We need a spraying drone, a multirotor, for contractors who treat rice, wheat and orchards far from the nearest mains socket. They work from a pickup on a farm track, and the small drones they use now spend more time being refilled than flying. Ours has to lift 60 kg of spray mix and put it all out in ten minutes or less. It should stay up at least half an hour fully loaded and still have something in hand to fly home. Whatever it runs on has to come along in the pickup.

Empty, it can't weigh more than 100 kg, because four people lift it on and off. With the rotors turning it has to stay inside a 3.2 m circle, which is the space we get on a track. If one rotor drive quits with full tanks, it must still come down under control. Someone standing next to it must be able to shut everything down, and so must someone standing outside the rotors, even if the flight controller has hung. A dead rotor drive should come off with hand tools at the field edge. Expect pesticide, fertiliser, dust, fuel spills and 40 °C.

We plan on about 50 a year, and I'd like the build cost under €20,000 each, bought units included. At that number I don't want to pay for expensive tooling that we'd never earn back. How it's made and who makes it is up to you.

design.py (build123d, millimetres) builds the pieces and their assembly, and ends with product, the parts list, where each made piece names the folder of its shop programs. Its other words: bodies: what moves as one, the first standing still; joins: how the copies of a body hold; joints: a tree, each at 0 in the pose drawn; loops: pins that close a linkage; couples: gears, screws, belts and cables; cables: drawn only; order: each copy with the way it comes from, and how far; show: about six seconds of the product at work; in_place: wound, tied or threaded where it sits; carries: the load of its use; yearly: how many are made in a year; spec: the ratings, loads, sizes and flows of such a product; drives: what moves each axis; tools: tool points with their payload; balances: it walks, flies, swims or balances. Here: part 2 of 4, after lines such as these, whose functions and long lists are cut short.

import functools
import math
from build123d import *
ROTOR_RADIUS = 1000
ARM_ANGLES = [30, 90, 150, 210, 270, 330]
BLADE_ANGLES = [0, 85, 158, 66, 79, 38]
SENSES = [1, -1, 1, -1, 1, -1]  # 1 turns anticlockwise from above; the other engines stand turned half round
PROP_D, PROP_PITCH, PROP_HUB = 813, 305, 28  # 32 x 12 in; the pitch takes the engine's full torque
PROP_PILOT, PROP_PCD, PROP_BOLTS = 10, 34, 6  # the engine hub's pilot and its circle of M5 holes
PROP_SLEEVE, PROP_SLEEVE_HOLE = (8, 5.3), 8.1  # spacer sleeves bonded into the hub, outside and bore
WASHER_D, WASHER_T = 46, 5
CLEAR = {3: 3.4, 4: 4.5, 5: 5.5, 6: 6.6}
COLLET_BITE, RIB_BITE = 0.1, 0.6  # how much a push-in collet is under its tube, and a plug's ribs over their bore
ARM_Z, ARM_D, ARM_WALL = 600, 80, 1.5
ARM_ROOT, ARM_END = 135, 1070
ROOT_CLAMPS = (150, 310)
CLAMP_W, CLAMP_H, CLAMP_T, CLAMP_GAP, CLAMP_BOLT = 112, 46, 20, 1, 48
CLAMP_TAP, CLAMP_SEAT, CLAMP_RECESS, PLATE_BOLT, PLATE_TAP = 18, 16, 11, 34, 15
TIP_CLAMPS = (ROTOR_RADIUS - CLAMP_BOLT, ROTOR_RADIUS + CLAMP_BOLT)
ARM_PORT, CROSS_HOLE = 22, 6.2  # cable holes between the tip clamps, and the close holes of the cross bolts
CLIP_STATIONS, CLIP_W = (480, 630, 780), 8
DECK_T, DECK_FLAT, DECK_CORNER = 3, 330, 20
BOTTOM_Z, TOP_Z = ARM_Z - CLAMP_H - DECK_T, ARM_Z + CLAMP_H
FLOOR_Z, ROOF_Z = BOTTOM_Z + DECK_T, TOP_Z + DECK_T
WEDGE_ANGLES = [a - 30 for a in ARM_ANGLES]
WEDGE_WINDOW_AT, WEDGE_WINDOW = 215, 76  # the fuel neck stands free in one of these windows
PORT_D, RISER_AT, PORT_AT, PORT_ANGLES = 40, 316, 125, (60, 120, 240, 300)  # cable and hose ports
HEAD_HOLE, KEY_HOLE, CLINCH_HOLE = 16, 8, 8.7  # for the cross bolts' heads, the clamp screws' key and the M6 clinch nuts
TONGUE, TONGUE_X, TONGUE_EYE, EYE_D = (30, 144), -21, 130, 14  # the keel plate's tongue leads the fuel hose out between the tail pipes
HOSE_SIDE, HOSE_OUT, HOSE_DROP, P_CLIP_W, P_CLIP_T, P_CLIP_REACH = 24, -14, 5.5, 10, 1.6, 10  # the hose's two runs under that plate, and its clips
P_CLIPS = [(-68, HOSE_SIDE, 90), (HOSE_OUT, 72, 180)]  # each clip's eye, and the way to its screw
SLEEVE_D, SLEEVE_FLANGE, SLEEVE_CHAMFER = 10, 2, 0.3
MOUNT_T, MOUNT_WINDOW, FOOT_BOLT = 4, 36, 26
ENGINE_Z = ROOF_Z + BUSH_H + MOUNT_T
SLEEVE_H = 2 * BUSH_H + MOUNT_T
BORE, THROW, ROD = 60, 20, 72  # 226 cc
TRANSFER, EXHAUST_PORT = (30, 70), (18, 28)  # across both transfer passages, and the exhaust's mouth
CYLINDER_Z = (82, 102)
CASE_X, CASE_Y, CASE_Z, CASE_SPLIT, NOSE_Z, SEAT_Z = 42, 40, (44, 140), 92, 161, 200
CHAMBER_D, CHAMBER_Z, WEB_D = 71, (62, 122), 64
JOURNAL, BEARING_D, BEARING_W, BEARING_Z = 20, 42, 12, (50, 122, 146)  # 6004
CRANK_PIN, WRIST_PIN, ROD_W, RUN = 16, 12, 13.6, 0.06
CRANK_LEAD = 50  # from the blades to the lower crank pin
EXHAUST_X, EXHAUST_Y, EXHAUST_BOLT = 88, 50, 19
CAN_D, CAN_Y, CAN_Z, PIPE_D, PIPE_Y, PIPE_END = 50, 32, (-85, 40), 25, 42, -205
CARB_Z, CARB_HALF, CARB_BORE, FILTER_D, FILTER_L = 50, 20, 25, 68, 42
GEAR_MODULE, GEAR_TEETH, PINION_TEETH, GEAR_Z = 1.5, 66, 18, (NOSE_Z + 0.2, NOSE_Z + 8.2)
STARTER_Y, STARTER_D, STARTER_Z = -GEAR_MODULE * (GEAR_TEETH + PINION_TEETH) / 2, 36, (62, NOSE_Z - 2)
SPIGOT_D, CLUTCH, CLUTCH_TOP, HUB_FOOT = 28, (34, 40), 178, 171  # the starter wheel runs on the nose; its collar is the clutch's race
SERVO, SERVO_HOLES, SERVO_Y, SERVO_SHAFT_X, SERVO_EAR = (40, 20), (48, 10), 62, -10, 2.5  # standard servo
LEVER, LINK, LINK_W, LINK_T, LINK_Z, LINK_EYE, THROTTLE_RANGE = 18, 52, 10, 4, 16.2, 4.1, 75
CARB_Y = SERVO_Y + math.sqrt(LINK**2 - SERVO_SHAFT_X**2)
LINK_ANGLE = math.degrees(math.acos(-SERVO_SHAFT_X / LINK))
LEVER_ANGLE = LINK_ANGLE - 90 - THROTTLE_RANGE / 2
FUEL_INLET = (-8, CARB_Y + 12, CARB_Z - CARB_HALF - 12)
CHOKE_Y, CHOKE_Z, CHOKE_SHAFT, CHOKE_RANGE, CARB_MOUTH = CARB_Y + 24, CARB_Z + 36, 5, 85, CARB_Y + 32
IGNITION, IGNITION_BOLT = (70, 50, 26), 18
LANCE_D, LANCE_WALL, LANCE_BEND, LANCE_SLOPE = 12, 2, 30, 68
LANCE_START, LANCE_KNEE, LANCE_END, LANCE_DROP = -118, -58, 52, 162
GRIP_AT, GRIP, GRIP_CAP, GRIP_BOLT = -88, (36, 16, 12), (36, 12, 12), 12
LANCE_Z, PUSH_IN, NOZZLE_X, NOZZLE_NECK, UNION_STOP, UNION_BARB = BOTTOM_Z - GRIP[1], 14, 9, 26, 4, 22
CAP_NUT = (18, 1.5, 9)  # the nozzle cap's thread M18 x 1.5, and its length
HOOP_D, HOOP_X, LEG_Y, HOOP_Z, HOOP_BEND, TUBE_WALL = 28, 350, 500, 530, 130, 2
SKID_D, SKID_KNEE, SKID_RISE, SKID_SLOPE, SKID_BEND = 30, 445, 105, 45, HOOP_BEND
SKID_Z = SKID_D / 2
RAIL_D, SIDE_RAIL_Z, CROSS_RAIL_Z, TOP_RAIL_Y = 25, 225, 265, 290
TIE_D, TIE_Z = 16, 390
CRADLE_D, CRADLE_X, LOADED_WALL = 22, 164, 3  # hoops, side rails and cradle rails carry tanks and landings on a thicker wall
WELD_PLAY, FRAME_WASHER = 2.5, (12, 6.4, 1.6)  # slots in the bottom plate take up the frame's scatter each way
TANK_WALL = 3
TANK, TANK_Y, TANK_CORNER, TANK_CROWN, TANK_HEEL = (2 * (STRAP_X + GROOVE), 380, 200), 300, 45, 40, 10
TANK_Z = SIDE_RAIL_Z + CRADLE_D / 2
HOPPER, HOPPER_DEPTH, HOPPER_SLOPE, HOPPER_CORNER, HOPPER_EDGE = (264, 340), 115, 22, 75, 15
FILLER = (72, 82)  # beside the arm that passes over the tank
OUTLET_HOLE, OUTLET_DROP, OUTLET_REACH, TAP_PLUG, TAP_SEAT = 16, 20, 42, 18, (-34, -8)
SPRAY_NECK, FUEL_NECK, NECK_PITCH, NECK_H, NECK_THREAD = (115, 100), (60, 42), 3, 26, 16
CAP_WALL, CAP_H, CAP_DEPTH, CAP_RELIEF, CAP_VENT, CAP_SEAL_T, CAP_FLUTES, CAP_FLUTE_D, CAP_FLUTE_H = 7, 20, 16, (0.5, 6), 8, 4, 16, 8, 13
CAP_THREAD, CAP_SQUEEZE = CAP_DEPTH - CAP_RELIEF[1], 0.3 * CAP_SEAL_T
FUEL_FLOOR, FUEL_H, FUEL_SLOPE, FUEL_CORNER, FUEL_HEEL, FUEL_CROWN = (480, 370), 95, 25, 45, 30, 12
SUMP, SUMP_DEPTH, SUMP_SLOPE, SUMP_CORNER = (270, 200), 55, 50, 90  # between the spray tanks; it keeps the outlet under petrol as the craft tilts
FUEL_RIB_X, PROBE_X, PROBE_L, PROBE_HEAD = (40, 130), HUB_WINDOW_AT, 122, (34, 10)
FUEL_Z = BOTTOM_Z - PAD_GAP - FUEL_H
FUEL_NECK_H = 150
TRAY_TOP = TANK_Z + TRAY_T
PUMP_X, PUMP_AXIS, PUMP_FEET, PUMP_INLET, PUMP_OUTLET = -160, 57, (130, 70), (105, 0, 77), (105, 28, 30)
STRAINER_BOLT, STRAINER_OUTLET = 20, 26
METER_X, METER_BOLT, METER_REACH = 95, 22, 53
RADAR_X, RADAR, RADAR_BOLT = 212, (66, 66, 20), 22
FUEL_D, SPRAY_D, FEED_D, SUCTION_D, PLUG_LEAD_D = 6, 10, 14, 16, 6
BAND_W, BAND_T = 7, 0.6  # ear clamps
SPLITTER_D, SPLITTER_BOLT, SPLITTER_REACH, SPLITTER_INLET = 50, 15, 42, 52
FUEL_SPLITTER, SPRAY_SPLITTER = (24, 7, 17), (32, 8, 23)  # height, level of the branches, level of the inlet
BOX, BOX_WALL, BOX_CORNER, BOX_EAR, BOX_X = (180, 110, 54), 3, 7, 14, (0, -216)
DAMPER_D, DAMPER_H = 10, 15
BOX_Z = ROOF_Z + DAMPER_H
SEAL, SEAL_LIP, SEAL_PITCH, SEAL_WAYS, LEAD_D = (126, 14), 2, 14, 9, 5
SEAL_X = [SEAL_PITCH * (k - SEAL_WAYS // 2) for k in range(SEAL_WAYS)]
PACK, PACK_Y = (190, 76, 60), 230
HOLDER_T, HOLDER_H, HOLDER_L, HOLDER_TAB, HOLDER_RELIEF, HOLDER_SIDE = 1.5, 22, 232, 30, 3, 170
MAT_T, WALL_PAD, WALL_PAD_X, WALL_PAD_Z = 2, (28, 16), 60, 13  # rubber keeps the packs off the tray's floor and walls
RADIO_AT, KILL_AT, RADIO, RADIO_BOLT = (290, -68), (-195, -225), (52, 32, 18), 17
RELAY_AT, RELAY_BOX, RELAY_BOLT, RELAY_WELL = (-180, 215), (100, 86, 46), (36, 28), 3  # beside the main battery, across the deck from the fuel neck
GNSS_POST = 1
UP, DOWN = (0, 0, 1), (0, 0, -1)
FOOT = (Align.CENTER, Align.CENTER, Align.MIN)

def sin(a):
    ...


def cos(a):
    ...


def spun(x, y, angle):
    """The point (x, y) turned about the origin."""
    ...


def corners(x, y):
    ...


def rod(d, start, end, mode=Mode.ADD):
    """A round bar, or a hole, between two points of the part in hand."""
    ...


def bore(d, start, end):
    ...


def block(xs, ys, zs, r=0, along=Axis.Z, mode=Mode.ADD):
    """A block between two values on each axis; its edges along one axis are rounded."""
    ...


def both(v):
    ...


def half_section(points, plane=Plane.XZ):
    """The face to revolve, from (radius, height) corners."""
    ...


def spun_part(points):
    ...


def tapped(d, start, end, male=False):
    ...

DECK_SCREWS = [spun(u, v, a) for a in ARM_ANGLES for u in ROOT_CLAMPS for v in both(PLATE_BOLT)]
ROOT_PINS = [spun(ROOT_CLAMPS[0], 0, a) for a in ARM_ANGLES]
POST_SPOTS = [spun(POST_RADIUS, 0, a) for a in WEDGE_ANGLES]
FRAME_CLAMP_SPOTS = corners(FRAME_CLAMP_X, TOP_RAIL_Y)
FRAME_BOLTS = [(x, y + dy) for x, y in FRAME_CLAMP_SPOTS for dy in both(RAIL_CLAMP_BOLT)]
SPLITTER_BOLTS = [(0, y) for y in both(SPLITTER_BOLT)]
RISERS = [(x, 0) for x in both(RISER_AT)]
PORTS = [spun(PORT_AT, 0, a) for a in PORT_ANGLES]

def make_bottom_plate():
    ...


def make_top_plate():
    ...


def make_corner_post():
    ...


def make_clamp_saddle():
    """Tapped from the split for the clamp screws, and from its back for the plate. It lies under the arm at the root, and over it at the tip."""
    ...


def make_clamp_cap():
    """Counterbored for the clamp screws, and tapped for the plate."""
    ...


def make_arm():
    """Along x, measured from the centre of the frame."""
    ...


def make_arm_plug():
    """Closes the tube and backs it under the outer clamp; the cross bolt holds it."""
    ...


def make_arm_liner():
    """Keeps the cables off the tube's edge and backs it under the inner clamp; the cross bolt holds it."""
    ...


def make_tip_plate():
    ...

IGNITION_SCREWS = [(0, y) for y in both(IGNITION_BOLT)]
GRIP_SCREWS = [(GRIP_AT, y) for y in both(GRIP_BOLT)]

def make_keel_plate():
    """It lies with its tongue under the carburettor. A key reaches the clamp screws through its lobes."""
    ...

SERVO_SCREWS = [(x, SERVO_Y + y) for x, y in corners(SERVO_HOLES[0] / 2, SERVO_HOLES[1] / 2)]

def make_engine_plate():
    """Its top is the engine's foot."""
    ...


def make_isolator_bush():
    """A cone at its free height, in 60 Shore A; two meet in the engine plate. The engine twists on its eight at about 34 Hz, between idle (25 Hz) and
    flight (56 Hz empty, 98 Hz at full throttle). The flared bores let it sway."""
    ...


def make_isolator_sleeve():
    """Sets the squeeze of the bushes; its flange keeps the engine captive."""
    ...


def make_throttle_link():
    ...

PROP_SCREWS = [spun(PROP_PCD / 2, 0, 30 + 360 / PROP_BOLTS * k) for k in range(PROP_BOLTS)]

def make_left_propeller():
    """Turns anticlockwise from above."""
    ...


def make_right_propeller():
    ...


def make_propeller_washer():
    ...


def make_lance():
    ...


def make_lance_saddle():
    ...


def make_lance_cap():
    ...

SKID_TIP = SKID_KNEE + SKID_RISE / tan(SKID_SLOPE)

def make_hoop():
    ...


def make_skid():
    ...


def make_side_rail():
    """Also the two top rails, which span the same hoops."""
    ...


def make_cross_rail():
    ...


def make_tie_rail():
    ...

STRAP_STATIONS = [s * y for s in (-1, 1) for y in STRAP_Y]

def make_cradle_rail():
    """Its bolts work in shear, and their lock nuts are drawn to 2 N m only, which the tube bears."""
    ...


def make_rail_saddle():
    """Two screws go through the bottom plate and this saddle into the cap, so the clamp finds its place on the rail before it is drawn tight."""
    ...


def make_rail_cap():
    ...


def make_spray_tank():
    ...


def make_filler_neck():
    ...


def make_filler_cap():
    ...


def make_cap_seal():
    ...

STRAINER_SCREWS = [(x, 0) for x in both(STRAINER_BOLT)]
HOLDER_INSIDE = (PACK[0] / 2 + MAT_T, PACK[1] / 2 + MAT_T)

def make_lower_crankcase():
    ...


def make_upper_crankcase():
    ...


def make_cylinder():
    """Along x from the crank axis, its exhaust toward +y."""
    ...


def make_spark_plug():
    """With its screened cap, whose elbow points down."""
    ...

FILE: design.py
def make_crankshaft():
    low, high = CHAMBER_Z
    with BuildPart() as crank:
        rod(JOURNAL, (0, 0, BEARING_Z[0]), (0, 0, low))
        rod(JOURNAL, (0, 0, high), (0, 0, SEAT_Z - 10))
        rod(PROP_PILOT, (0, 0, NOSE_Z), (0, 0, SEAT_Z + PROP_HUB + WASHER_T))
        rod(JOURNAL + 6, (0, 0, low), (0, 0, low + 1))
        rod(JOURNAL + 6, (0, 0, high - 1), (0, 0, high))
        for side, z, web in ((1, CYLINDER_Z[0], (low + 1, CYLINDER_Z[0] - 7)), (-1, CYLINDER_Z[1], (CYLINDER_Z[1] + 7, high - 1))):
            with BuildSketch(Plane.XY.offset(web[0])):
                Circle(WEB_D / 2)
                with Locations(*[(side * 24, y) for y in both(34)]):
                    Circle(22, mode=Mode.SUBTRACT)
            extrude(amount=web[1] - web[0])
            rod(CRANK_PIN, (side * THROW, 0, z - 7), (side * THROW, 0, z + 7))
        with BuildSketch(Plane.XY.offset(CYLINDER_Z[0] + 7)):
            SlotOverall(WEB_D, WEB_D - 2 * THROW)
        extrude(amount=CYLINDER_Z[1] - CYLINDER_Z[0] - 14)
    return crank.part


def make_propeller_hub():
    """Its skirt holds the sprags that grip the starter wheel's collar. They, and its taper, key and nut, are left out"""
    inner, outer, r = CLUTCH[0] / 2 - 1, (CLUTCH[1] + RUN) / 2, WASHER_D / 2
    with BuildPart() as hub:
        revolve(half_section([(JOURNAL / 2, HUB_FOOT), (inner, HUB_FOOT), (inner, CLUTCH_TOP + 0.5), (outer, CLUTCH_TOP + 0.5), (outer, HUB_FOOT), (r + 2, HUB_FOOT),
                              (r + 2, CLUTCH_TOP + 3), (r, CLUTCH_TOP + 5), (r, SEAT_Z), (PROP_PILOT / 2, SEAT_Z), (PROP_PILOT / 2, SEAT_Z - 10), (JOURNAL / 2, SEAT_Z - 10)]), Axis.Z)
        for x, y in PROP_SCREWS:
            bore(5, (x, y, SEAT_Z), (x, y, SEAT_Z - 15))
    return hub.part


def make_bearing_outer_ring():
    return spun_part([(17.5, 0), (BEARING_D / 2, 0), (BEARING_D / 2, BEARING_W), (17.5, BEARING_W), (17.5, 9), (18.7, 7.5), (18.7, 4.5), (17.5, 3)])


def make_bearing_inner_ring():
    """With its row of balls, drawn as one ring"""
    return spun_part([(JOURNAL / 2, 0), (13.5, 0), (13.5, 3.1), (17.5, 3.1), (18.65, 4.55), (18.65, 7.45), (17.5, 8.9), (13.5, 8.9), (13.5, BEARING_W), (JOURNAL / 2, BEARING_W)])


def make_connecting_rod():
    """The eyes include their needle cages."""
    with BuildPart() as con:
        with BuildSketch():
            Polygon((0, -8), (ROD, -5.5), (ROD, 5.5), (0, 8), align=None)
        extrude(amount=3.5, both=True)
        for x, pin in ((0, CRANK_PIN), (ROD, WRIST_PIN)):
            rod(pin * 1.7, (x, 0, -ROD_W / 2), (x, 0, ROD_W / 2))
            bore(pin + RUN, (x, 0, -ROD_W), (x, 0, ROD_W))
    return con.part


def make_piston():
    """About its wrist pin, the crown toward +x."""
    r = (BORE - RUN) / 2
    with BuildPart() as piston:
        revolve(half_section([(-16, r - 3), (-16, r), (15, r), (15, r - 1.5), (16.5, r - 1.5), (16.5, r), (19, r), (19, r - 1.5), (20.5, r - 1.5), (20.5, r), (24, r),
                              (24, 0), (18, 0), (18, r - 6), (10, r - 3)], Plane.XY), Axis.X)
        for side in (-1, 1):
            rod(20, (0, 0, side * 7), (0, 0, side * (r - 2.5)))
        rod(WRIST_PIN, (0, 0, -7), (0, 0, 7))
    return piston.part


def make_reed_block():
    """Leads from the carburettor's insulating spacer up to the reeds."""
    face = CARB_Y - CARB_HALF
    with BuildPart() as reed:
        block(both(25), (CASE_Y, CASE_Y + 6), (CASE_SPLIT - 28, CASE_SPLIT + 28), 5, Axis.Y)
        block(both(23), (face - 10, face), (CARB_Z - 22, CARB_Z + 22), 5, Axis.Y)
        for wall, mode in ((4, Mode.ADD), (0, Mode.SUBTRACT)):
            for y, z, size in ((CASE_Y + 6, CASE_SPLIT, (30, 34)), (face - 10, CARB_Z, (26, 26))):
                with BuildSketch(Plane.XZ.offset(-y)):
                    with Locations((0, z)):
                        RectangleRounded(size[0] + 2 * wall, size[1] + 4 * wall, 5 + wall)
            loft(ruled=True, mode=mode)
        block(both(15), (CASE_Y, CASE_Y + 6), (CASE_SPLIT - 17, CASE_SPLIT + 17), 5, Axis.Y, Mode.SUBTRACT)
        bore(CARB_BORE, (0, face - 10, CARB_Z), (0, face, CARB_Z))
    return reed.part


def make_carburettor():
    y, z, half = CARB_Y, CARB_Z, CARB_HALF
    with BuildPart() as carb:
        block(both(half), (y - half, y + half), (z - half, z + half), 3, Axis.Y)
        rod(32, (-half - 4, y, z), (half + 4, y, z))  # pump and metering diaphragm covers
        for x in both(9):
            rod(5, (x, y + 12, z), (x, y + 12, z + half + 12))  # mixture needles
        rod(13, (0, y, z), (0, y, z + half + 6))  # return spring in its cup
        rod(34, (0, y, z), (0, CARB_MOUTH, z))  # air horn
        rod(CHOKE_SHAFT + 4, (0, CHOKE_Y, z), (0, CHOKE_Y, CHOKE_Z))  # holds the choke's detent ball and spring
        for dy, dz in corners(half - 5, half - 5):
            rod(5.5, (-half - 2, y + dy, z + dz), (half + 2, y + dy, z + dz))  # cover screws
        rod(FUEL_D, (*FUEL_INLET[:2], z), FUEL_INLET)
        bore(3, FUEL_INLET, (*FUEL_INLET[:2], z))
        bore(CARB_BORE, (0, y - half, z), (0, CARB_MOUTH, z))
        bore(CHOKE_SHAFT + RUN, (0, CHOKE_Y, z - 15), (0, CHOKE_Y, CHOKE_Z))
        bore(6 + RUN, (0, y, z - half), (0, y, z + half + 6))
    return carb.part


def make_throttle():
    """Shaft, butterfly and lever; the lever lies along x."""
    low = LINK_Z + LINK_T + 0.2
    with BuildPart() as throttle:
        with BuildSketch(Plane.XY.offset(low)):
            SlotCenterPoint((LEVER / 2, 0), (LEVER, 0), 9)
        extrude(amount=4)
        rod(6, (0, 0, low), (0, 0, CARB_Z + CARB_HALF + 8))
        rod(10, (0, 0, low), (0, 0, CARB_Z - CARB_HALF - 0.1))
        rod(10, (0, 0, CARB_Z + CARB_HALF + 6.1), (0, 0, CARB_Z + CARB_HALF + 8))
        x, y = spun(0, 0.5, 90 - THROTTLE_RANGE - LEVER_ANGLE)
        rod(CARB_BORE - 0.4, (-x, -y, CARB_Z), (x, y, CARB_Z))
        bore(3, (LEVER, 0, low), (LEVER, 0, low + 4))
    return throttle.part


def make_choke():
    """Shaft, plate and finger lever, standing open. Shut by hand, it lets the starter draw fuel through dry hoses with the ignition off; a detent holds it at both ends."""
    with BuildPart() as choke:
        with BuildSketch(Plane.XY.offset(CHOKE_Z + 0.1)):
            SlotCenterPoint((0, 11), (0, 22), 9)
        extrude(amount=2)
        rod(7, (0, 22, CHOKE_Z + 1), (0, 22, CHOKE_Z + 12))
        rod(CHOKE_SHAFT, (0, 0, CARB_Z - 14.9), (0, 0, CHOKE_Z + 1))
        rod(CARB_BORE - 0.4, (-0.5, 0, CARB_Z), (0.5, 0, CARB_Z))
    return choke.part


def make_air_filter():
    y, r = CARB_MOUTH, FILTER_D / 2
    with BuildPart() as foam:
        revolve(half_section([(CARB_BORE / 2, y), (18, y), (18, y + 6), (r, y + 8), (r, y + FILTER_L - 8), (r - 3, y + FILTER_L - 2), (r - 10, y + FILTER_L), (0, y + FILTER_L),
                              (0, y + FILTER_L - 10), (CARB_BORE / 2, y + FILTER_L - 10)], Plane.XY.offset(CARB_Z)), Axis((0, 0, CARB_Z), (0, 1, 0)))
    return foam.part


def teeth(count, first):
    """An involute spur outline with one tooth at the angle first."""
    pitch = GEAR_MODULE * count / 2
    base, root, tip = pitch * cos(20), pitch - 1.25 * GEAR_MODULE, pitch + GEAR_MODULE
    involute = lambda r: math.degrees(math.tan(a := math.acos(min(base / r, 1))) - a)
    half = lambda r: 90 / count - math.degrees(0.04 / pitch) + involute(pitch) - involute(r)
    radii = [root, pitch - 0.5 * GEAR_MODULE, pitch, pitch + 0.5 * GEAR_MODULE, tip]
    flank = [(r, -half(r)) for r in radii] + [(r, half(r)) for r in radii[::-1]]
    return Face(Wire.make_polygon([(*spun(r, 0, first + 360 / count * k + a), 0) for k in range(count) for r, a in flank]))


def make_starter_wheel():
    """Its collar drives the hub one way through the sprag clutch; the running engine overruns it."""
    with BuildPart() as wheel:
        extrude(Plane.XY.offset(GEAR_Z[0]) * teeth(GEAR_TEETH, -90), GEAR_Z[1] - GEAR_Z[0])
        rod(CLUTCH[1], (0, 0, GEAR_Z[1]), (0, 0, CLUTCH_TOP))
        bore(CLUTCH[0], (0, 0, GEAR_Z[1]), (0, 0, CLUTCH_TOP))
        with Locations((0, 0, GEAR_Z[1])):
            Hole((SPIGOT_D + RUN) / 2)
            with PolarLocations(35, 6):
                Hole(8)
    return wheel.part


def make_starter_motor():
    low, high = STARTER_Z
    r = STARTER_D / 2
    return spun_part([(0, low), (r - 2, low), (r, low + 2), (r, high - 3), (r - 3, high), (4 + RUN / 2, high), (4 + RUN / 2, high - 28), (13, high - 28), (13, low + 10), (0, low + 10)])


def make_starter_pinion():
    """With its shaft and armature; the planetary stage between them is left out"""
    low, high = STARTER_Z
    with BuildPart() as pinion:
        extrude(Plane.XY.offset(GEAR_Z[0] - 1) * teeth(PINION_TEETH, 90 + 180 / PINION_TEETH), GEAR_Z[1] - GEAR_Z[0] + 2)
        rod(8, (0, 0, low + 12), (0, 0, GEAR_Z[0]))
        rod(14, (0, 0, high + 0.1), (0, 0, GEAR_Z[0]))
        rod(25, (0, 0, low + 12), (0, 0, high - 28.1))
    return pinion.part


# ---------------------------------------------------------------- other bought units

def make_silencer():
    """From the middle of the exhaust flange; two tubes through the can lead the key to its screws."""
    low, high = CAN_Z
    with BuildPart() as can:
        rod(CAN_D, (0, CAN_Y, low), (0, CAN_Y, high))
        chamfer(can.edges().filter_by(GeomType.CIRCLE), 1)
        rod(PIPE_D, (0, PIPE_Y, PIPE_END), (0, PIPE_Y, low))
        bore(CAN_D - 3, (0, CAN_Y, low + 2), (0, CAN_Y, high - 2))
        bore(PIPE_D - 3, (0, PIPE_Y, PIPE_END), (0, PIPE_Y, low + 2))
        block(both(13), (0, 12), both(EXHAUST_BOLT + 7), 5, Axis.Y)
        block(both(EXHAUST_PORT[0] / 2), (0, 12), both(EXHAUST_PORT[1] / 2), 4, Axis.Y, Mode.SUBTRACT)
        for z in both(EXHAUST_BOLT):
            rod(12, (0, 10, z), (0, CAN_Y + CAN_D / 2, z))
            bore(9.6, (0, 10, z), (0, CAN_Y + CAN_D, z))
            bore(CLEAR[5], (0, 0, z), (0, 10, z))
    return can.part


def make_servo():
    with BuildPart() as case:
        block(both(SERVO[0] / 2), both(SERVO[1] / 2), (-28, 10), 1.5)
        block(both(SERVO_HOLES[0] / 2 + 3.5), both(SERVO[1] / 2), (0, SERVO_EAR), 1.5)
        rod(13, (SERVO_SHAFT_X, 0, 10), (SERVO_SHAFT_X, 0, 11.9))
        bore(6 + RUN, (SERVO_SHAFT_X, 0, 0), (SERVO_SHAFT_X, 0, 12))
        with Locations(*corners(SERVO_HOLES[0] / 2, SERVO_HOLES[1] / 2)):
            Hole(CLEAR[3] / 2)
    return case.part


def make_servo_horn():
    top = LINK_Z - 0.2
    with BuildPart() as horn:
        with BuildSketch(Plane.XY.offset(top - 4)):
            SlotCenterPoint((LEVER / 2, 0), (LEVER, 0), 9)
            Circle(6)
        extrude(amount=4)
        rod(6, (0, 0, 0.2), (0, 0, top))
        bore(3, (LEVER, 0, top - 4), (LEVER, 0, top))
    return horn.part


SHOULDER = LINK_T + 0.4


def make_link_screw():
    """Its shoulder seats on z = 0."""
    with BuildPart() as screw:
        revolve(half_section([(0, -4), (1.5, -4), (1.5, 0), (2, 0), (2, SHOULDER), (3.5, SHOULDER), (3.5, SHOULDER + 3), (0, SHOULDER + 3)]), Axis.Z)
        with BuildSketch(Plane.XY.offset(SHOULDER + 3)):
            RegularPolygon(1, 6, major_radius=False)
        extrude(amount=-2, mode=Mode.SUBTRACT)
    return screw.part


def potted(size, screws, way=-1, r=4):
    """A closed unit that stands on z = 0, or hangs from it."""
    with BuildPart() as unit:
        block(both(size[0] / 2), both(size[1] / 2), sorted((0, way * size[2])), r)
        chamfer(unit.edges().group_by(Axis.Z)[0 if way < 0 else -1], 1.5)
        for x, y in screws:
            bore(4, (x, y, 0), (x, y, way * INSERT_DEPTH))
    return unit.part


INSERT_DEPTH = 10


def inserts(screws, way=-1):
    return [tapped(4, (x, y, 0), (x, y, way * INSERT_DEPTH)) for x, y in screws]


def pair_x(half):
    return [(x, 0) for x in both(half)]


def make_ignition():
    return potted(IGNITION, IGNITION_SCREWS)


def make_relay_box():
    """The starters' leads come up through the well in its floor, to studs and fuses under its screwed lid."""
    (x, y), top = (v / 2 for v in RELAY_BOX[:2]), RELAY_BOX[2]
    with BuildPart() as box:
        add(potted(RELAY_BOX, corners(*RELAY_BOLT), 1, 10))
        block(both(x + 1.5), both(y + 1.5), (top - 9, top - 5), 11.5)
        for spot in corners(x - 9, y - 9):
            rod(7, (*spot, top), (*spot, top + 2.5))
        rod(30, (0, 0, top), (0, 0, top + 4))
        bore(10 + RUN, (0, 0, top - 8), (0, 0, top + 4))
        bore(PORT_D + 8, (0, 0, 0), (0, 0, RELAY_WELL))
    return box.part


def make_isolator_key():
    """A quarter turn takes the main battery off everything that it feeds."""
    top = RELAY_BOX[2] + 4.1
    with BuildPart() as key:
        rod(10, (0, 0, top - 12), (0, 0, top))
        rod(22, (0, 0, top), (0, 0, top + 4))
        block(both(19), both(3), (top + 3, top + 16), 2.5)
    return key.part


def make_radar():
    return potted(RADAR, pair_x(RADAR_BOLT), r=10)


def make_radio():
    with BuildPart() as radio:
        add(potted(RADIO, pair_x(RADIO_BOLT), 1))
        rod(9, (RADIO_BOLT, 0, RADIO[2]), (RADIO_BOLT, 0, RADIO[2] + 14))
        rod(6, (RADIO_BOLT, 0, RADIO[2]), (RADIO_BOLT, 0, RADIO[2] + 62))
    return radio.part


def make_kill_receiver():
    return make_radio()


GNSS_STAND = 40


def make_satellite_receiver():
    """Its stand screws into a corner post."""
    z = GNSS_STAND
    return spun_part([(0, -12), (2.5, -12), (2.5, 0), (7, 0), (7, 5), (5, 7), (5, z), (30, z), (32, z + 2), (32, z + 11), (28, z + 16), (16, z + 19), (0, z + 20)])


def make_stop_button():
    """Mushroom switch for a 22 mm panel hole."""
    return spun_part([(0, -44), (10, -44), (10, -14), (11, -14), (11, 0), (14.5, 0), (14.5, 6), (9, 8), (9, 16), (19, 17), (20, 22), (15, 27), (0, 29)])


def make_stop_button_nut():
    with BuildPart() as nut:
        with BuildSketch():
            RegularPolygon(12.5, 6, major_radius=False)
            Circle(11, mode=Mode.SUBTRACT)
        extrude(amount=-4)
    return nut.part


def make_damper():
    """A rubber bobbin with an M4 stud at each end."""
    r, h = DAMPER_D / 2, DAMPER_H
    return spun_part([(0, -10), (2, -10), (2, 0), (r, 0), (r, 2), (r - 1, h / 2), (r, h - 2), (r, h), (2, h), (2, h + 10), (0, h + 10)])


def make_cable_seal():
    """Sits in a notch of the box's wall; the origin is the middle of its top."""
    with BuildPart() as seal:
        block(both(SEAL[0] / 2 + SEAL_LIP), both(BOX_WALL / 2 + SEAL_LIP), (-SEAL[1] - SEAL_LIP, 0))
        block(both(SEAL[0]), both(BOX_WALL / 2), (-2 * SEAL[1], 0), mode=Mode.SUBTRACT)
        block(both(SEAL[0] / 2), both(BOX_WALL / 2), (-SEAL[1], 0))
        for x in SEAL_X:
            bore(LEAD_D + 0.1, (x, -10, -SEAL[1] / 2), (x, 10, -SEAL[1] / 2))
    return seal.part


def pack(width):
    with BuildPart() as cells:
        Box(PACK[0], width, PACK[2], align=FOOT)
        fillet(cells.edges(), 3)
    return cells.part


def make_main_battery():
    return pack(PACK[1])


def make_small_battery():
    return pack(PACK[1] / 2)


def make_battery_strap():
    """Round the packs and their tray, through the window of the top plate."""
    width, height = 2 * (HOLDER_INSIDE[1] + HOLDER_T), HOLDER_T + MAT_T + PACK[2]
    with BuildPart() as strap:
        with BuildSketch(Plane.YZ):
            with Locations((0, height / 2)):
                RectangleRounded(width + 3, height + 3, 4.5)
                RectangleRounded(width, height, 3, mode=Mode.SUBTRACT)
        extrude(amount=19, both=True)
        block(both(21), (-10, 10), (height + 1.5, height + 5), 3)
    return strap.part


def grommet(hole, inner, lip):
    r = hole / 2
    return spun_part([(inner / 2, -2), (r + lip, -2), (r + lip, 0), (r, 0), (r, DECK_T), (r + lip, DECK_T), (r + lip, DECK_T + 2), (inner / 2, DECK_T + 2)])


def make_plate_grommet():
    return grommet(PORT_D, PORT_D - 4, 3)


def make_hose_grommet():
    return grommet(EYE_D, FUEL_D + 1, 1.5)


def make_arm_grommet():
    """As it sits in the tube's wall, on the +y side."""
    r = ARM_D / 2
    with BuildPart() as grommet:
        rod(ARM_PORT + 5, (0, 0, 0), (0, ARM_D, 0))
        rod(2 * r + 3, (-r, 0, 0), (r, 0, 0), Mode.INTERSECT)
        bore(2 * r, (-r, 0, 0), (r, 0, 0))
        with BuildPart():
            rod(ARM_PORT, (0, 0, 0), (0, ARM_D, 0))
            rod(2 * r + 1, (-r, 0, 0), (r, 0, 0), Mode.INTERSECT)
        with BuildPart():
            rod(ARM_PORT + 3, (0, 0, 0), (0, ARM_D, 0))
            rod(2 * (r - ARM_WALL), (-r, 0, 0), (r, 0, 0), Mode.INTERSECT)
        bore(2 * (r - ARM_WALL) - 3, (-r, 0, 0), (r, 0, 0))
        bore(ARM_PORT - 4, (0, 0, 0), (0, ARM_D, 0))
    return grommet.part


FUEL_LANE, SPRAY_LANE = spun(ARM_D / 2 + 5, 0, -90), spun(ARM_D / 2 + 7, 0, -130)  # across and up from the arm's axis; both run below it


def make_hose_clip():
    """A tie round the arm with an eye for each hose."""
    with BuildPart() as clip:
        with BuildSketch(Plane.YZ):
            Circle(ARM_D / 2 + 1)
            for lane, d in ((FUEL_LANE, FUEL_D), (SPRAY_LANE, SPRAY_D)):
                with Locations(lane):
                    Circle(d / 2 + 1.6)
                    Circle(d / 2 + 0.2, mode=Mode.SUBTRACT)
            Circle(ARM_D / 2, mode=Mode.SUBTRACT)
        extrude(amount=CLIP_W / 2, both=True)
    return clip.part


def make_p_clip():
    """Hangs from z = 0 with the fuel hose along y; its screw stands toward +x."""
    with BuildPart() as clip:
        rod(2 * HOSE_DROP - 0.2, (0, -P_CLIP_W / 2, -HOSE_DROP), (0, P_CLIP_W / 2, -HOSE_DROP))
        block((0, P_CLIP_REACH + 5), both(P_CLIP_W / 2), (-P_CLIP_T, 0))
        bore(FUEL_D, (0, -P_CLIP_W, -HOSE_DROP), (0, P_CLIP_W, -HOSE_DROP))
        bore(CLEAR[4], (P_CLIP_REACH, 0, -P_CLIP_T), (P_CLIP_REACH, 0, 0))
    return clip.part


DRAIN_EYE = -TIE_D / 2 - SPRAY_D / 2 - 2


def make_drain_clip():
    """A tie round the tie rail, with an upright eye for the drain hose."""
    with BuildPart() as clip:
        rod(TIE_D + 2, (0, -CLIP_W / 2, 0), (0, CLIP_W / 2, 0))
        rod(SPRAY_D + 3.2, (DRAIN_EYE, 0, -CLIP_W / 2), (DRAIN_EYE, 0, CLIP_W / 2))
        bore(TIE_D, (0, -CLIP_W, 0), (0, CLIP_W, 0))
        bore(SPRAY_D, (DRAIN_EYE, 0, -CLIP_W), (DRAIN_EYE, 0, CLIP_W))
    return clip.part


def make_nozzle():
    """Push-in body with drip stop; the lance ends at the origin."""
    x = NOZZLE_X
    with BuildPart() as nozzle:
        rod(LANCE_D + 8, (-PUSH_IN, 0, 0), (x, 0, 0))
        rod(22, (x, 0, 13), (x, 0, -NOZZLE_NECK))
        rod(CAP_NUT[0], (x, 0, 0), (x, 0, -NOZZLE_NECK - CAP_NUT[2]))
        rod(26, (x + 8, 0, 0), (x + 24, 0, 0))
        bore(LANCE_D - COLLET_BITE, (-PUSH_IN, 0, 0), (0, 0, 0))
        bore(8, (0, 0, 0), (x + 4, 0, 0))
        bore(6, (x, 0, 0), (x, 0, -NOZZLE_NECK - CAP_NUT[2]))
    return nozzle.part


def make_nozzle_cap():
    """A cap nut that clamps the flat fan tip at any angle; the fan is set along y, across the line of flight."""
    with BuildPart() as cap:
        rod(28, (0, 0, 0), (0, 0, -14))
        block(both(2), both(20), (-14, -2))
        rod(12, (0, 0, -14), (0, 0, -21))
        bore(CAP_NUT[0], (0, 0, 0), (0, 0, -CAP_NUT[2]))
        bore(6, (0, 0, 0), (0, 0, -18))
        block(both(0.5), both(7), (-21, -17), mode=Mode.SUBTRACT)
    return cap.part


def make_lance_union():
    """Pushed onto the lance, which ends at the origin; the hose is clamped on its barb, toward -z."""
    lance, hose = (LANCE_D - COLLET_BITE) / 2, SPRAY_D / 2
    return spun_part([(3.5, 0), (lance, 0), (lance, PUSH_IN), (10, PUSH_IN), (10, 0), (8.5, -UNION_STOP), (hose, -UNION_STOP), (hose, -UNION_BARB), (3.5, -UNION_BARB)])


def make_skid_plug():
    r = SKID_D / 2
    crest = r - TUBE_WALL + RIB_BITE / 2
    root = crest - 1.5
    ribs = [corner for z in (-3, -7, -11) for corner in ((root, z), (crest, z), (crest, z - 0.6), (root, z - 1.4))]
    return spun_part([(0, 4), (r - 4, 3.5), (r, 1.5), (r, 0), (root, 0), *ribs, (root, -14), (r - 5, -14), (r - 5, 0), (0, 0)])


def tap_body(barb):
    """A three-way tap, spin-welded under a tank. Its barb, along -y, holds a non-return flap; the spout opposite drains the tank."""
    low, high = TAP_SEAT
    with BuildPart() as tap:
        rod(OUTLET_HOLE - 0.4, (0, 0, TANK_WALL), (0, 0, 0))
        rod(40, (0, 0, 0), (0, 0, -4))
        rod(TAP_PLUG + 10, (0, 0, 0), (0, 0, low))
        for d, reach in ((barb, -OUTLET_REACH), (14, 28)):
            rod(d, (0, 0, -OUTLET_DROP), (0, reach, -OUTLET_DROP))
            bore(d - 4, (0, 0, -OUTLET_DROP), (0, reach, -OUTLET_DROP))
        bore(12, (0, 0, TANK_WALL), (0, 0, high))
        bore(TAP_PLUG + RUN, (0, 0, high), (0, 0, low))
        bore(TAP_PLUG + 3, (0, 0, low + 2), (0, 0, low + 4))
    return tap.part


def tap_plug():
    """Its handle points the way that its port does: to the barb as drawn, to no way out after a quarter turn, to the spout after a half."""
    low, high = TAP_SEAT
    with BuildPart() as plug:
        rod(TAP_PLUG, (0, 0, high - 0.1), (0, 0, low - 7))
        rod(TAP_PLUG + 2.8, (0, 0, low + 2.1), (0, 0, low + 3.9))
        block(both(4), (-40, 0), (low - 7, low - 1), 3)
        bore(12, (0, 0, high), (0, 0, -OUTLET_DROP - 7))
        bore(11, (0, 0, -OUTLET_DROP), (0, -TAP_PLUG, -OUTLET_DROP))
    return plug.part


def make_tank_tap():
    return tap_body(SUCTION_D)


def make_tank_tap_plug():
    return tap_plug()


def make_fuel_tap():
    return tap_body(SPRAY_D)


def make_fuel_tap_plug():
    return tap_plug()


def make_fuel_probe():
    """Spin-welded into the tank's top by its flange; it reaches down into the sump."""
    pilot, (d, high) = OUTLET_HOLE / 2 - 0.2, PROBE_HEAD
    return spun_part([(0, -PROBE_L), (5, -PROBE_L), (5, -TANK_WALL), (pilot, -TANK_WALL), (pilot, 0), (d / 2 + 3, 0), (d / 2 + 3, 4), (d / 2, 4), (d / 2, high), (0, high)])


STRAINER_INLET, BOWL_D, BOWL_THREAD, BOWL_END = (0, 50, -28), 48, (-52, -42), -120

def make_strainer():
    """Its head hangs under the tray with all three hoses: an inlet from each tank, and the outlet on top."""
    _, reach, z = STRAINER_INLET
    low, high = BOWL_THREAD
    with BuildPart() as strainer:
        rod(BOWL_D + 10, (0, 0, low), (0, 0, 0))
        rod(SUCTION_D, (0, 0, 0), (0, 0, STRAINER_OUTLET))
        rod(SUCTION_D, (0, -reach, z), (0, reach, z))
        bore(SUCTION_D - 4, (0, -reach, z), (0, reach, z))
        bore(BOWL_D - 6, (0, 0, low), (0, 0, -16))
        bore(BOWL_D, (0, 0, low), (0, 0, high))
        bore(SUCTION_D - 4, (0, 0, z), (0, 0, STRAINER_OUTLET))
        for x, y in STRAINER_SCREWS:
            bore(4, (x, y, 0), (x, y, -INSERT_DEPTH))
    return strainer.part


def make_strainer_bowl():
    """With the taps shut it unscrews by hand and drops clear. Its screen is left out"""
    (low, high), r = BOWL_THREAD, BOWL_D / 2
    with BuildPart() as bowl:
        revolve(half_section([(0, BOWL_END), (r - 4, BOWL_END), (r, BOWL_END + 4), (r, high), (r - 3, high), (r - 3, BOWL_END + 5), (r - 5, BOWL_END + 3), (0, BOWL_END + 3)]), Axis.Z)
        with BuildSketch(Plane.XY.offset(BOWL_END + 8)):
            with PolarLocations(r + 0.5, 6):
                RectangleRounded(5, 3, 1)
        extrude(amount=30)
    return bowl.part


PUMP_INSERTS = corners(PUMP_FEET[0] / 2, PUMP_FEET[1] / 2)


def make_pump():
    """Motor can and diaphragm head on a foot with four rubber feet."""
    z = PUMP_AXIS
    with BuildPart() as pump:
        rod(62, (-85, 0, z), (25, 0, z))
        block((25, 85), both(40), (z - 40, z + 40), 14, Axis.X)
        block(both(75), both(44), (14, 17), 8)
        block((-60, 20), both(14), (16, z))
        rod(22, (60, 0, z), (60, 0, z + 56))  # bypass regulator
        for x, y in PUMP_INSERTS:
            rod(18, (x, y, 0), (x, y, 14))
            bore(4, (x, y, 0), (x, y, INSERT_DEPTH))
        for (x, y, high), d in ((PUMP_INLET, SUCTION_D), (PUMP_OUTLET, FEED_D)):
            rod(d, (70, y, high), (x, y, high))
            bore(d - 4, (66, y, high), (x, y, high))
        block((62, 76), both(33), (z - 33, z + 33), 12, Axis.X, Mode.SUBTRACT)
        bore(44, (-72, 0, z), (10, 0, z))
        bore(56, (30, 0, z), (54, 0, z))
        bore(8 + RUN, (-82, 0, z), (30, 0, z))
        bore(4, (42, 0, z), (42, -40, z))  # weep hole
    return pump.part


def make_pump_rotor():
    """Armature, shaft and wobble plate, along x."""
    with BuildPart() as rotor:
        rod(8, (-81.9, 0, 0), (42, 0, 0))
        rod(42, (-66, 0, 0), (9.9, 0, 0))
        rod(48, (39, 0, -0.5), (45, 0, 0.5))
    return rotor.part


def make_flow_meter():
    """With the pressure sensor on top."""
    z = PUMP_OUTLET[2]
    with BuildPart() as meter:
        add(potted((70, 36, z + 16), pair_x(METER_BOLT), 1))
        rod(FEED_D, (-METER_REACH, 0, z), (METER_REACH, 0, z))
        rod(20, (0, 0, z), (0, 0, z + 44))
        bore(10, (-METER_REACH, 0, z), (METER_REACH, 0, z))
    return meter.part


def splitter(height, branches, inlet, branch_d, inlet_d):
    """Six branches round a closed room, and the inlet above them along +x."""
    with BuildPart() as body:
        Cylinder(SPLITTER_D / 2, height, align=FOOT)
        ways = [(branch_d, spun(SPLITTER_REACH, 0, a), branches) for a in WEDGE_ANGLES] + [(inlet_d, (SPLITTER_INLET, 0), inlet)]
        for d, mouth, z in ways:
            rod(d, (0, 0, z), (*mouth, z))
        for d, mouth, z in ways:
            bore(d - 3, (0, 0, z), (*mouth, z))
        bore(18, (0, 0, 3), (0, 0, height - 3))
        with Locations(*SPLITTER_BOLTS):
            Hole(CLEAR[4] / 2)
    return body.part


def make_fuel_distributor():
    return splitter(*FUEL_SPLITTER, FUEL_D, SPRAY_D)


def make_spray_distributor():
    return splitter(*SPRAY_SPLITTER, SPRAY_D, FEED_D)


def make_screw(d, length):
    """ISO 4762."""
    head, key = {3: (5.5, 2.5), 4: (7, 3), 5: (8.5, 4), 6: (10, 5)}[d]
    with BuildPart() as screw:
        revolve(half_section([(0, -length), (0.4 * d, -length), (d / 2, 0.1 * d - length), (d / 2, 0), (head / 2, 0), (head / 2, 0.9 * d), (0.45 * head, d), (0, d)]), Axis.Z)
        with BuildSketch(Plane.XY.offset(d)):
            RegularPolygon(key / 2, 6, major_radius=False)
        extrude(amount=-0.55 * d, mode=Mode.SUBTRACT)
    return screw.part


def make_nut(d):
    """ISO 10511."""
    flats, hexagon, height = {4: (7, 3.2, 5), 5: (8, 4.7, 6.2), 6: (10, 5.2, 7)}[d]
    with BuildPart() as nut:
        with BuildSketch():
            RegularPolygon(flats / 2, 6, major_radius=False)
        extrude(amount=hexagon)
        Cylinder(0.45 * flats, height, align=FOOT)
        Hole(d / 2)
    return nut.part


def ring(outer, inner, height):
    return spun_part([(inner / 2, 0), (outer / 2, 0), (outer / 2, height), (inner / 2, height)])


def make_frame_washer():
    """ISO 7089."""
    return ring(*FRAME_WASHER)


def make_propeller_sleeve():
    """The screws tighten metal on metal through these, so they keep their preload as the wood moves, and the sleeves carry the torque into it."""
    return ring(*PROP_SLEEVE, PROP_HUB)


def make_clinch_nut():
    """Self-clinching nut M6."""
    return spun_part([(3, -0.9), (CLINCH_HOLE / 2, -0.9), (CLINCH_HOLE / 2, 0), (5.5, 0), (5.5, 4), (3, 4)])


def make_ear_clamp(d):
    """Crimped just behind the mouth of a barb, which lies at the origin and looks along z."""
    with BuildPart() as clamp:
        rod(d + 2 * BAND_T, (0, 0, -1 - BAND_W), (0, 0, -1))
        block((0, d / 2 + 3.5), both(2), (-1 - BAND_W, -1))
        Hole(d / 2)
    return clamp.part


def make_breather_valve():
    """Pulled into the cap's hole from inside until its bead springs out: its umbrella lets air in, its beak lets pressure out, and both stop slosh."""
    r, wall = CAP_VENT / 2, CAP_H - CAP_DEPTH
    return spun_part([(2, 3), (r - 1, 3), (r + 0.6, 1), (r + 0.6, 0), (r, 0), (r, -wall), (r + 4, -wall), (r + 4, -wall - 0.6), (r, -wall - 2), (2, -wall - 2)])


def make_box_vent():
    """Lets the barometer feel the outside air, and keeps water out."""
    return spun_part([(0, 0), (6, 0), (6, 0.4), (0, 0.4)])


# ---------------------------------------------------------------- where the copies stand

SIX = range(len(ARM_ANGLES))
ALONG_X, FLIP = Location(Plane.YZ), Rot(180, 0, 0)
ARMS = [Rot(0, 0, a) for a in ARM_ANGLES]
WEDGES = [Rot(0, 0, a) for a in WEDGE_ANGLES]
TIPS = [arm * Pos(ROTOR_RADIUS, 0, 0) for arm in ARMS]
ENGINE_ANGLES = [a + 90 - 90 * sense for a, sense in zip(ARM_ANGLES, SENSES)]
ENGINES = [tip * Pos(0, 0, ENGINE_Z) * Rot(0, 0, 90 - 90 * sense) for tip, sense in zip(TIPS, SENSES)]
HUBS = [engine * Rot(0, 0, blade - turned) for engine, blade, turned in zip(ENGINES, BLADE_ANGLES, ENGINE_ANGLES)]
CRANK_ANGLES = [blade - turned + CRANK_LEAD for blade, turned in zip(BLADE_ANGLES, ENGINE_ANGLES)]
SWINGS = [-math.degrees(math.asin(THROW * sin(a) / ROD)) for a in CRANK_ANGLES]
REACHES = [THROW * cos(a) + ROD * cos(swing) for a, swing in zip(CRANK_ANGLES, SWINGS)]
BANKS = [(0, CYLINDER_Z[0]), (180, CYLINDER_Z[1])]
CYLINDERS = [engine * Pos(0, 0, z) * Rot(0, turn, 0) for engine in ENGINES for turn, z in BANKS]
RODS = [ENGINES[k] * Rot(0, 0, turn) * Pos(*spun(THROW, 0, CRANK_ANGLES[k]), z) * Rot(0, 0, SWINGS[k]) for k in SIX for turn, z in BANKS]
PISTONS = [ENGINES[k] * Rot(0, 0, turn) * Pos(REACHES[k], 0, z) for k in SIX for turn, z in BANKS]
SILENCERS = [engine * Pos(EXHAUST_X * cos(turn), EXHAUST_Y, z) for engine in ENGINES for turn, z in BANKS]
STARTERS = [engine * Pos(0, STARTER_Y, 0) for engine in ENGINES]
HORNS = [engine * Pos(SERVO_SHAFT_X, SERVO_Y, 0) * Rot(0, 0, LEVER_ANGLE) for engine in ENGINES]
THROTTLES = [engine * Pos(0, CARB_Y, 0) * Rot(0, 0, LEVER_ANGLE) for engine in ENGINES]
CHOKES = [engine * Pos(0, CHOKE_Y, 0) for engine in ENGINES]
KEELS = [tip * Pos(0, 0, BOTTOM_Z + DECK_T / 2) * Rot(90 - 90 * sense, 0, 0) * Pos(0, 0, -DECK_T / 2) for tip, sense in zip(TIPS, SENSES)]
HOSE_CLIPS = [tip * Pos(x, sense * y, BOTTOM_Z) * Rot(0, 0, sense * turn) for tip, sense in zip(TIPS, SENSES) for x, y, turn in P_CLIPS]
# The root clamps close from above and the tip clamps from below; a key reaches their screws through the plates
CLAMPS = [arm * Pos(u, 0, ARM_Z) * ALONG_X * Rot(0, 0, 180 * (u in ROOT_CLAMPS)) for arm in ARMS for u in ROOT_CLAMPS + TIP_CLAMPS]
FLOOR_SCREWS = [(u, v) for u in ROOT_CLAMPS for v in both(CLAMP_BOLT)] + [(u, v) for u in TIP_CLAMPS for v in both(PLATE_BOLT)]
ISOLATORS = [tip * Pos(x, y, ROOF_Z) for tip in TIPS for x, y in corners(CLAMP_BOLT, CLAMP_BOLT)]
LANCES = [tip * Pos(0, 0, LANCE_Z) for tip in TIPS]
SPRAY_TANKS = [Rot(0, 0, turn) * Pos(0, TANK_Y, TANK_Z) for turn in (0, 180)]
FUEL_TOP, PROBE = (Pos(x, 0, FUEL_Z + FUEL_H) for x in (WEDGE_WINDOW_AT, PROBE_X))
NECK_TOPS = [tank * Pos(*FILLER, TANK[2] + NECK_H) for tank in SPRAY_TANKS] + [FUEL_TOP * Pos(0, 0, FUEL_NECK_H)]
STRAP_BOLTS = [Pos(0, y, SIDE_RAIL_Z) * Rot(0, turn, 0) for y in STRAP_STATIONS for turn in (90, -90)]
BOXES = [Pos(x, 0, BOX_Z) for x in BOX_X]
RELAYS, UNIONS = Pos(*RELAY_AT, ROOF_Z), [lance * Pos(LANCE_START, 0, 0) for lance in LANCES]
HOLDERS = [Pos(0, y, ROOF_Z) for y in (PACK_Y, -PACK_Y)]
WALL_PADS = [
    holder * Rot(0, 0, side + half_turn) * Pos(x, wall, WALL_PAD_Z) * Rot(90, 0, 0)
    for holder in HOLDERS for half_turn in (0, 180)
    for side, x, wall in ((0, -WALL_PAD_X, HOLDER_INSIDE[1]), (0, WALL_PAD_X, HOLDER_INSIDE[1]), (90, 0, HOLDER_INSIDE[0]))
]
SKIDS = [Pos(0, y, SKID_Z) * Rot(90, 0, 0) for y in both(LEG_Y)]
SKID_ENDS = [Pos(side * SKID_TIP, y, SKID_Z + SKID_RISE) * Rot(0, side * (90 - SKID_SLOPE), 0) for y in both(LEG_Y) for side in (-1, 1)]
SPLITTER_TOP = FLOOR_Z + FUEL_SPLITTER[0] + SPRAY_SPLITTER[0]
CAP_Z = CAP_SEAL_T - CAP_SQUEEZE - CAP_DEPTH


def at(spots, z, frames=(Location(),), turn=Location()):
    return [frame * Pos(x, y, z) * turn for frame in frames for x, y in spots]


def point(frame, x=0, y=0, z=0):
    return tuple((frame * Pos(x, y, z)).position)


def way(frame, x=0, y=0, z=0):
    return tuple(Vector(point(frame, x, y, z)) - Vector(point(frame)))


def copies(piece, places):
    return [place * piece for place in places]


def barb(frame, mouth, looks):
    """The mouth of a barb, with z toward its hose and x level."""
    return frame * Location(Plane(mouth, x_dir=(1, 0, 0) if looks[2] else (-looks[1], looks[0], 0), z_dir=looks))


EAST, WEST, NORTH, SOUTH = (1, 0, 0), (-1, 0, 0), (0, 1, 0), (0, -1, 0)
FUEL_HUB, SPRAY_HUB = Pos(0, 0, FLOOR_Z) * Rot(0, 0, 180), Pos(0, 0, FLOOR_Z + FUEL_SPLITTER[0])
FUEL_TAP, OUTLETS = Pos(0, 0, FUEL_Z - SUMP_DEPTH) * Rot(0, 0, -90), at([(0, 0)], -HOPPER_DEPTH, SPRAY_TANKS)
PUMP, STRAINER, METER = Pos(PUMP_X, 0, TRAY_TOP), Pos(0, 0, TANK_Z), Pos(METER_X, PUMP_OUTLET[1], TRAY_TOP)
OUTLET_MOUTH = (0, -OUTLET_REACH, -OUTLET_DROP)
# Each size of ear clamp, with the copy and the barb that each one sits on
BARBS = {
    "Fuel clamp": [*[("Fuel distributor-1", barb(FUEL_HUB * wedge, (SPLITTER_REACH, 0, FUEL_SPLITTER[1]), EAST)) for wedge in WEDGES],
                   *[(f"Carburettor-{k + 1}", barb(ENGINES[k], FUEL_INLET, DOWN) * Rot(0, 0, 180)) for k in SIX]],
    "Branch clamp": [*[("Spray distributor-1", barb(SPRAY_HUB * wedge, (SPLITTER_REACH, 0, SPRAY_SPLITTER[1]), EAST)) for wedge in WEDGES],
                     ("Fuel distributor-1", barb(FUEL_HUB, (SPLITTER_INLET, 0, FUEL_SPLITTER[2]), EAST)), ("Fuel tap-1", barb(FUEL_TAP, OUTLET_MOUTH, SOUTH)),
                     *[(f"Lance union-{k + 1}", barb(UNIONS[k], (-UNION_BARB, 0, 0), WEST) * Rot(0, 0, 90 + 90 * SENSES[k] + 180)) for k in SIX]],
    "Feed clamp": [("Spray distributor-1", barb(SPRAY_HUB, (SPLITTER_INLET, 0, SPRAY_SPLITTER[2]), EAST)), ("Pump-1", barb(PUMP, PUMP_OUTLET, EAST)),
                   *[("Flow meter-1", barb(METER, (looks[0] * METER_REACH, 0, PUMP_OUTLET[2]), looks)) for looks in (WEST, EAST)]],
    "Suction clamp": [*[(f"Tank tap-{k + 1}", barb(OUTLETS[k], OUTLET_MOUTH, SOUTH)) for k in (0, 1)],
                      *[("Strainer-1", barb(STRAINER, (0, looks[1] * STRAINER_INLET[1], STRAINER_INLET[2]), looks)) for looks in (NORTH, SOUTH)],
                      ("Strainer-1", barb(STRAINER, (0, 0, STRAINER_OUTLET), UP)), ("Pump-1", barb(PUMP, PUMP_INLET, EAST))],
}


def on_barbs(name):
    return [place for _, place in BARBS[name]]


if __name__ == "__main__":
    screw, nut = functools.cache(make_screw), functools.cache(make_nut)
    assembly = Compound(children=[
        Pos(0, 0, BOTTOM_Z) * make_bottom_plate(),  # Bottom plate-1
        Pos(0, 0, TOP_Z) * make_top_plate(),  # Top plate-1
        *copies(make_corner_post(), at(POST_SPOTS, FLOOR_Z)),  # Corner post
        *copies(screw(5, 12), at(POST_SPOTS, BOTTOM_Z, turn=FLIP) + at([p for k, p in enumerate(POST_SPOTS) if k != GNSS_POST], ROOF_Z)),  # Post screw
        *copies(make_arm(), at([(0, 0)], ARM_Z, ARMS)),  # Arm
        *copies(make_clamp_saddle(), CLAMPS),  # Clamp saddle
        *copies(make_clamp_cap(), [clamp * Rot(0, 0, 180) for clamp in CLAMPS]),  # Clamp cap
        *copies(screw(6, 30), at([(v, -CLAMP_SEAT) for v in both(CLAMP_BOLT)], 0, CLAMPS, Rot(90, 0, 0))),  # Clamp screw
        *copies(screw(6, 16), at(FLOOR_SCREWS, BOTTOM_Z, ARMS, FLIP)),  # Floor screw
        *copies(screw(6, 16), at(DECK_SCREWS, ROOF_Z)),  # Deck screw
        *copies(screw(6, 100), at(ROOT_PINS, TOP_Z)),  # Root bolt
        *copies(make_clinch_nut(), at(ROOT_PINS, BOTTOM_Z, turn=FLIP)),  # Root nut
        *copies(screw(6, 110), at([(CLAMP_BOLT, 0)], ROOF_Z, TIPS)),  # Tip bolt
        *copies(nut(6), at([(CLAMP_BOLT, 0)], BOTTOM_Z, TIPS, FLIP)),  # Tip nut
        *copies(make_arm_liner(), at([(ARM_ROOT, 0)], ARM_Z, ARMS, Rot(0, -90, 0))),  # Arm liner
        *copies(make_arm_plug(), at([(ARM_END, 0)], ARM_Z, ARMS, Rot(0, 90, 0))),  # Arm plug
        *copies(make_arm_grommet(), [tip * Pos(0, 0, ARM_Z) * Rot(0, 0, turn) for tip in TIPS for turn in (0, 180)]),  # Arm grommet
        *copies(make_hose_clip(), at([(u, 0) for u in CLIP_STATIONS], ARM_Z, ARMS)),  # Hose clip
        *copies(make_plate_grommet(), at(RISERS, BOTTOM_Z) + at([*PORTS, RELAY_AT], TOP_Z)),  # Plate grommet
        *copies(make_tip_plate(), at([(0, 0)], TOP_Z, TIPS)),  # Tip plate
        *copies(make_keel_plate(), KEELS),  # Keel plate
        *copies(make_hose_grommet(), at([(TONGUE_X, TONGUE_EYE)], 0, KEELS)),  # Hose grommet
        *copies(make_p_clip(), HOSE_CLIPS),  # Fuel hose clip
        *copies(screw(4, 12), at([(P_CLIP_REACH, 0)], -P_CLIP_T, HOSE_CLIPS, FLIP)),  # Clip screw
        *copies(nut(4), at([(P_CLIP_REACH, 0)], DECK_T, HOSE_CLIPS)),  # Clip nut
        *copies(make_ignition(), at([(0, 0)], BOTTOM_Z, TIPS)),  # Ignition module
        *copies(screw(4, 10), at(IGNITION_SCREWS + GRIP_SCREWS, FLOOR_Z, TIPS)),  # Keel screw
        *copies(make_lance(), [lance * Rot(90, 0, 0) for lance in LANCES]),  # Lance
        *copies(make_lance_saddle(), at([(GRIP_AT, 0)], 0, LANCES, ALONG_X)),  # Lance saddle
        *copies(make_lance_cap(), at([(GRIP_AT, 0)], 0, LANCES, FLIP * ALONG_X)),  # Lance cap
        *copies(screw(4, 20), at(GRIP_SCREWS, -GRIP_CAP[1], LANCES, FLIP)),  # Lance screw
        *copies(make_nozzle(), at([(LANCE_END, 0)], -LANCE_DROP, LANCES)),  # Nozzle
        *copies(make_nozzle_cap(), [Pos(*point(lance, LANCE_END + NOZZLE_X, 0, -LANCE_DROP - NOZZLE_NECK)) for lance in LANCES]),  # Nozzle cap
        *copies(make_lance_union(), [union * Rot(0, 90, 0) for union in UNIONS]),  # Lance union
        *copies(make_isolator_bush(), ISOLATORS + [place * Pos(0, 0, SLEEVE_H) * FLIP for place in ISOLATORS]),  # Isolator bush
        *copies(make_isolator_sleeve(), ISOLATORS),  # Isolator sleeve
        *copies(screw(6, 45), at([(0, 0)], SLEEVE_H + SLEEVE_FLANGE, ISOLATORS)),  # Isolator bolt
        *copies(make_engine_plate(), ENGINES),  # Engine plate
        *copies(screw(6, 16), at(corners(FOOT_BOLT, FOOT_BOLT), -MOUNT_T, ENGINES, FLIP)),  # Engine screw
        *copies(make_lower_crankcase(), ENGINES),  # Lower crankcase
        *copies(make_upper_crankcase(), ENGINES),  # Upper crankcase
        *copies(make_cylinder(), CYLINDERS),  # Cylinder
        *copies(make_spark_plug(), [engine * Pos(0, 0, z) * Rot(0, 0, turn) for engine in ENGINES for turn, z in BANKS]),  # Spark plug
        *copies(make_crankshaft(), [hub * Rot(0, 0, CRANK_LEAD) for hub in HUBS]),  # Crankshaft
        *copies(make_bearing_outer_ring(), [engine * Pos(0, 0, z) for engine in ENGINES for z in BEARING_Z]),  # Main bearing outer ring
        *copies(make_bearing_inner_ring(), [engine * Pos(0, 0, z) for engine in ENGINES for z in BEARING_Z]),  # Main bearing inner ring
        *copies(make_connecting_rod(), RODS),  # Connecting rod
        *copies(make_piston(), PISTONS),  # Piston
        *copies(make_propeller_hub(), HUBS),  # Propeller hub
        *copies(make_reed_block(), ENGINES),  # Reed block
        *copies(make_carburettor(), ENGINES),  # Carburettor
        *copies(make_throttle(), THROTTLES),  # Throttle
        *copies(make_choke(), CHOKES),  # Choke
        *copies(make_air_filter(), ENGINES),  # Air filter
        *copies(make_starter_motor(), STARTERS),  # Starter motor
        *copies(make_starter_pinion(), STARTERS),  # Starter pinion
        *copies(make_starter_wheel(), ENGINES),  # Starter wheel
        *copies(make_silencer(), SILENCERS),  # Silencer
        *copies(screw(5, 20), [can * Pos(0, 10, z) * Rot(-90, 0, 0) for can in SILENCERS for z in both(EXHAUST_BOLT)]),  # Silencer screw
        *copies(make_servo(), at([(0, SERVO_Y)], 0, ENGINES)),  # Throttle servo
        *copies(screw(3, 8), at(SERVO_SCREWS, SERVO_EAR, ENGINES)),  # Servo screw
        *copies(make_servo_horn(), HORNS),  # Servo horn
        *copies(make_throttle_link(), at([(LEVER, 0)], LINK_Z, HORNS, Rot(0, 0, LINK_ANGLE - LEVER_ANGLE))),  # Throttle link
        *copies(make_link_screw(), at([(LEVER, 0)], LINK_Z - 0.2, HORNS) + at([(LEVER, 0)], LINK_Z - 0.2 + SHOULDER, THROTTLES, FLIP)),  # Link screw
        *copies(make_left_propeller(), at([(0, 0)], SEAT_Z, HUBS[0::2])),  # Left propeller
        *copies(make_right_propeller(), at([(0, 0)], SEAT_Z, HUBS[1::2])),  # Right propeller
        *copies(make_propeller_sleeve(), at(PROP_SCREWS, SEAT_Z, HUBS)),  # Propeller sleeve
        *copies(make_propeller_washer(), at([(0, 0)], SEAT_Z + PROP_HUB, HUBS)),  # Propeller washer
        *copies(screw(5, 45), at(PROP_SCREWS, SEAT_Z + PROP_HUB + WASHER_T, HUBS)),  # Propeller screw
        *copies(make_hoop(), at(pair_x(HOOP_X), SKID_Z, turn=ALONG_X)),  # Hoop
        *copies(make_skid(), SKIDS),  # Skid
        *copies(make_skid_plug(), SKID_ENDS),  # Skid plug
        *copies(make_side_rail(), at([(0, y) for y in both(LEG_Y)], SIDE_RAIL_Z, turn=FLIP) + at([(0, y) for y in both(TOP_RAIL_Y)], HOOP_Z, turn=Rot(90, 0, 0))),  # Side rail
        *copies(make_cross_rail(), at(pair_x(HOOP_X), CROSS_RAIL_Z, turn=Rot(0, 0, 90) * FLIP)),  # Cross rail
        *copies(make_tie_rail(), at(pair_x(HOOP_X), TIE_Z, turn=Rot(0, 0, 90) * FLIP)),  # Tie rail
        *copies(make_cradle_rail(), at(pair_x(CRADLE_X), SIDE_RAIL_Z, turn=ALONG_X)),  # Cradle rail
        *copies(make_rail_saddle(), at(FRAME_CLAMP_SPOTS, HOOP_Z, turn=ALONG_X)),  # Rail saddle
        *copies(make_rail_cap(), at(FRAME_CLAMP_SPOTS, HOOP_Z, turn=FLIP * ALONG_X)),  # Rail cap
        *copies(make_frame_washer(), at(FRAME_BOLTS, FLOOR_Z)),  # Frame washer
        *copies(screw(6, 40), at(FRAME_BOLTS, FLOOR_Z + FRAME_WASHER[2])),  # Frame screw
        *copies(make_spray_tank(), SPRAY_TANKS),  # Spray tank
        *copies(make_filler_neck(), at([FILLER], TANK[2], SPRAY_TANKS)),  # Filler neck
        *copies(make_tank_tap(), OUTLETS),  # Tank tap
        *copies(make_tank_tap_plug(), OUTLETS),  # Tank tap plug
        *copies(make_cap_seal(), at([(0, 0)], -CAP_SQUEEZE, NECK_TOPS[:2])),  # Cap seal
        *copies(make_filler_cap(), at([(0, 0)], CAP_Z, NECK_TOPS[:2])),  # Filler cap
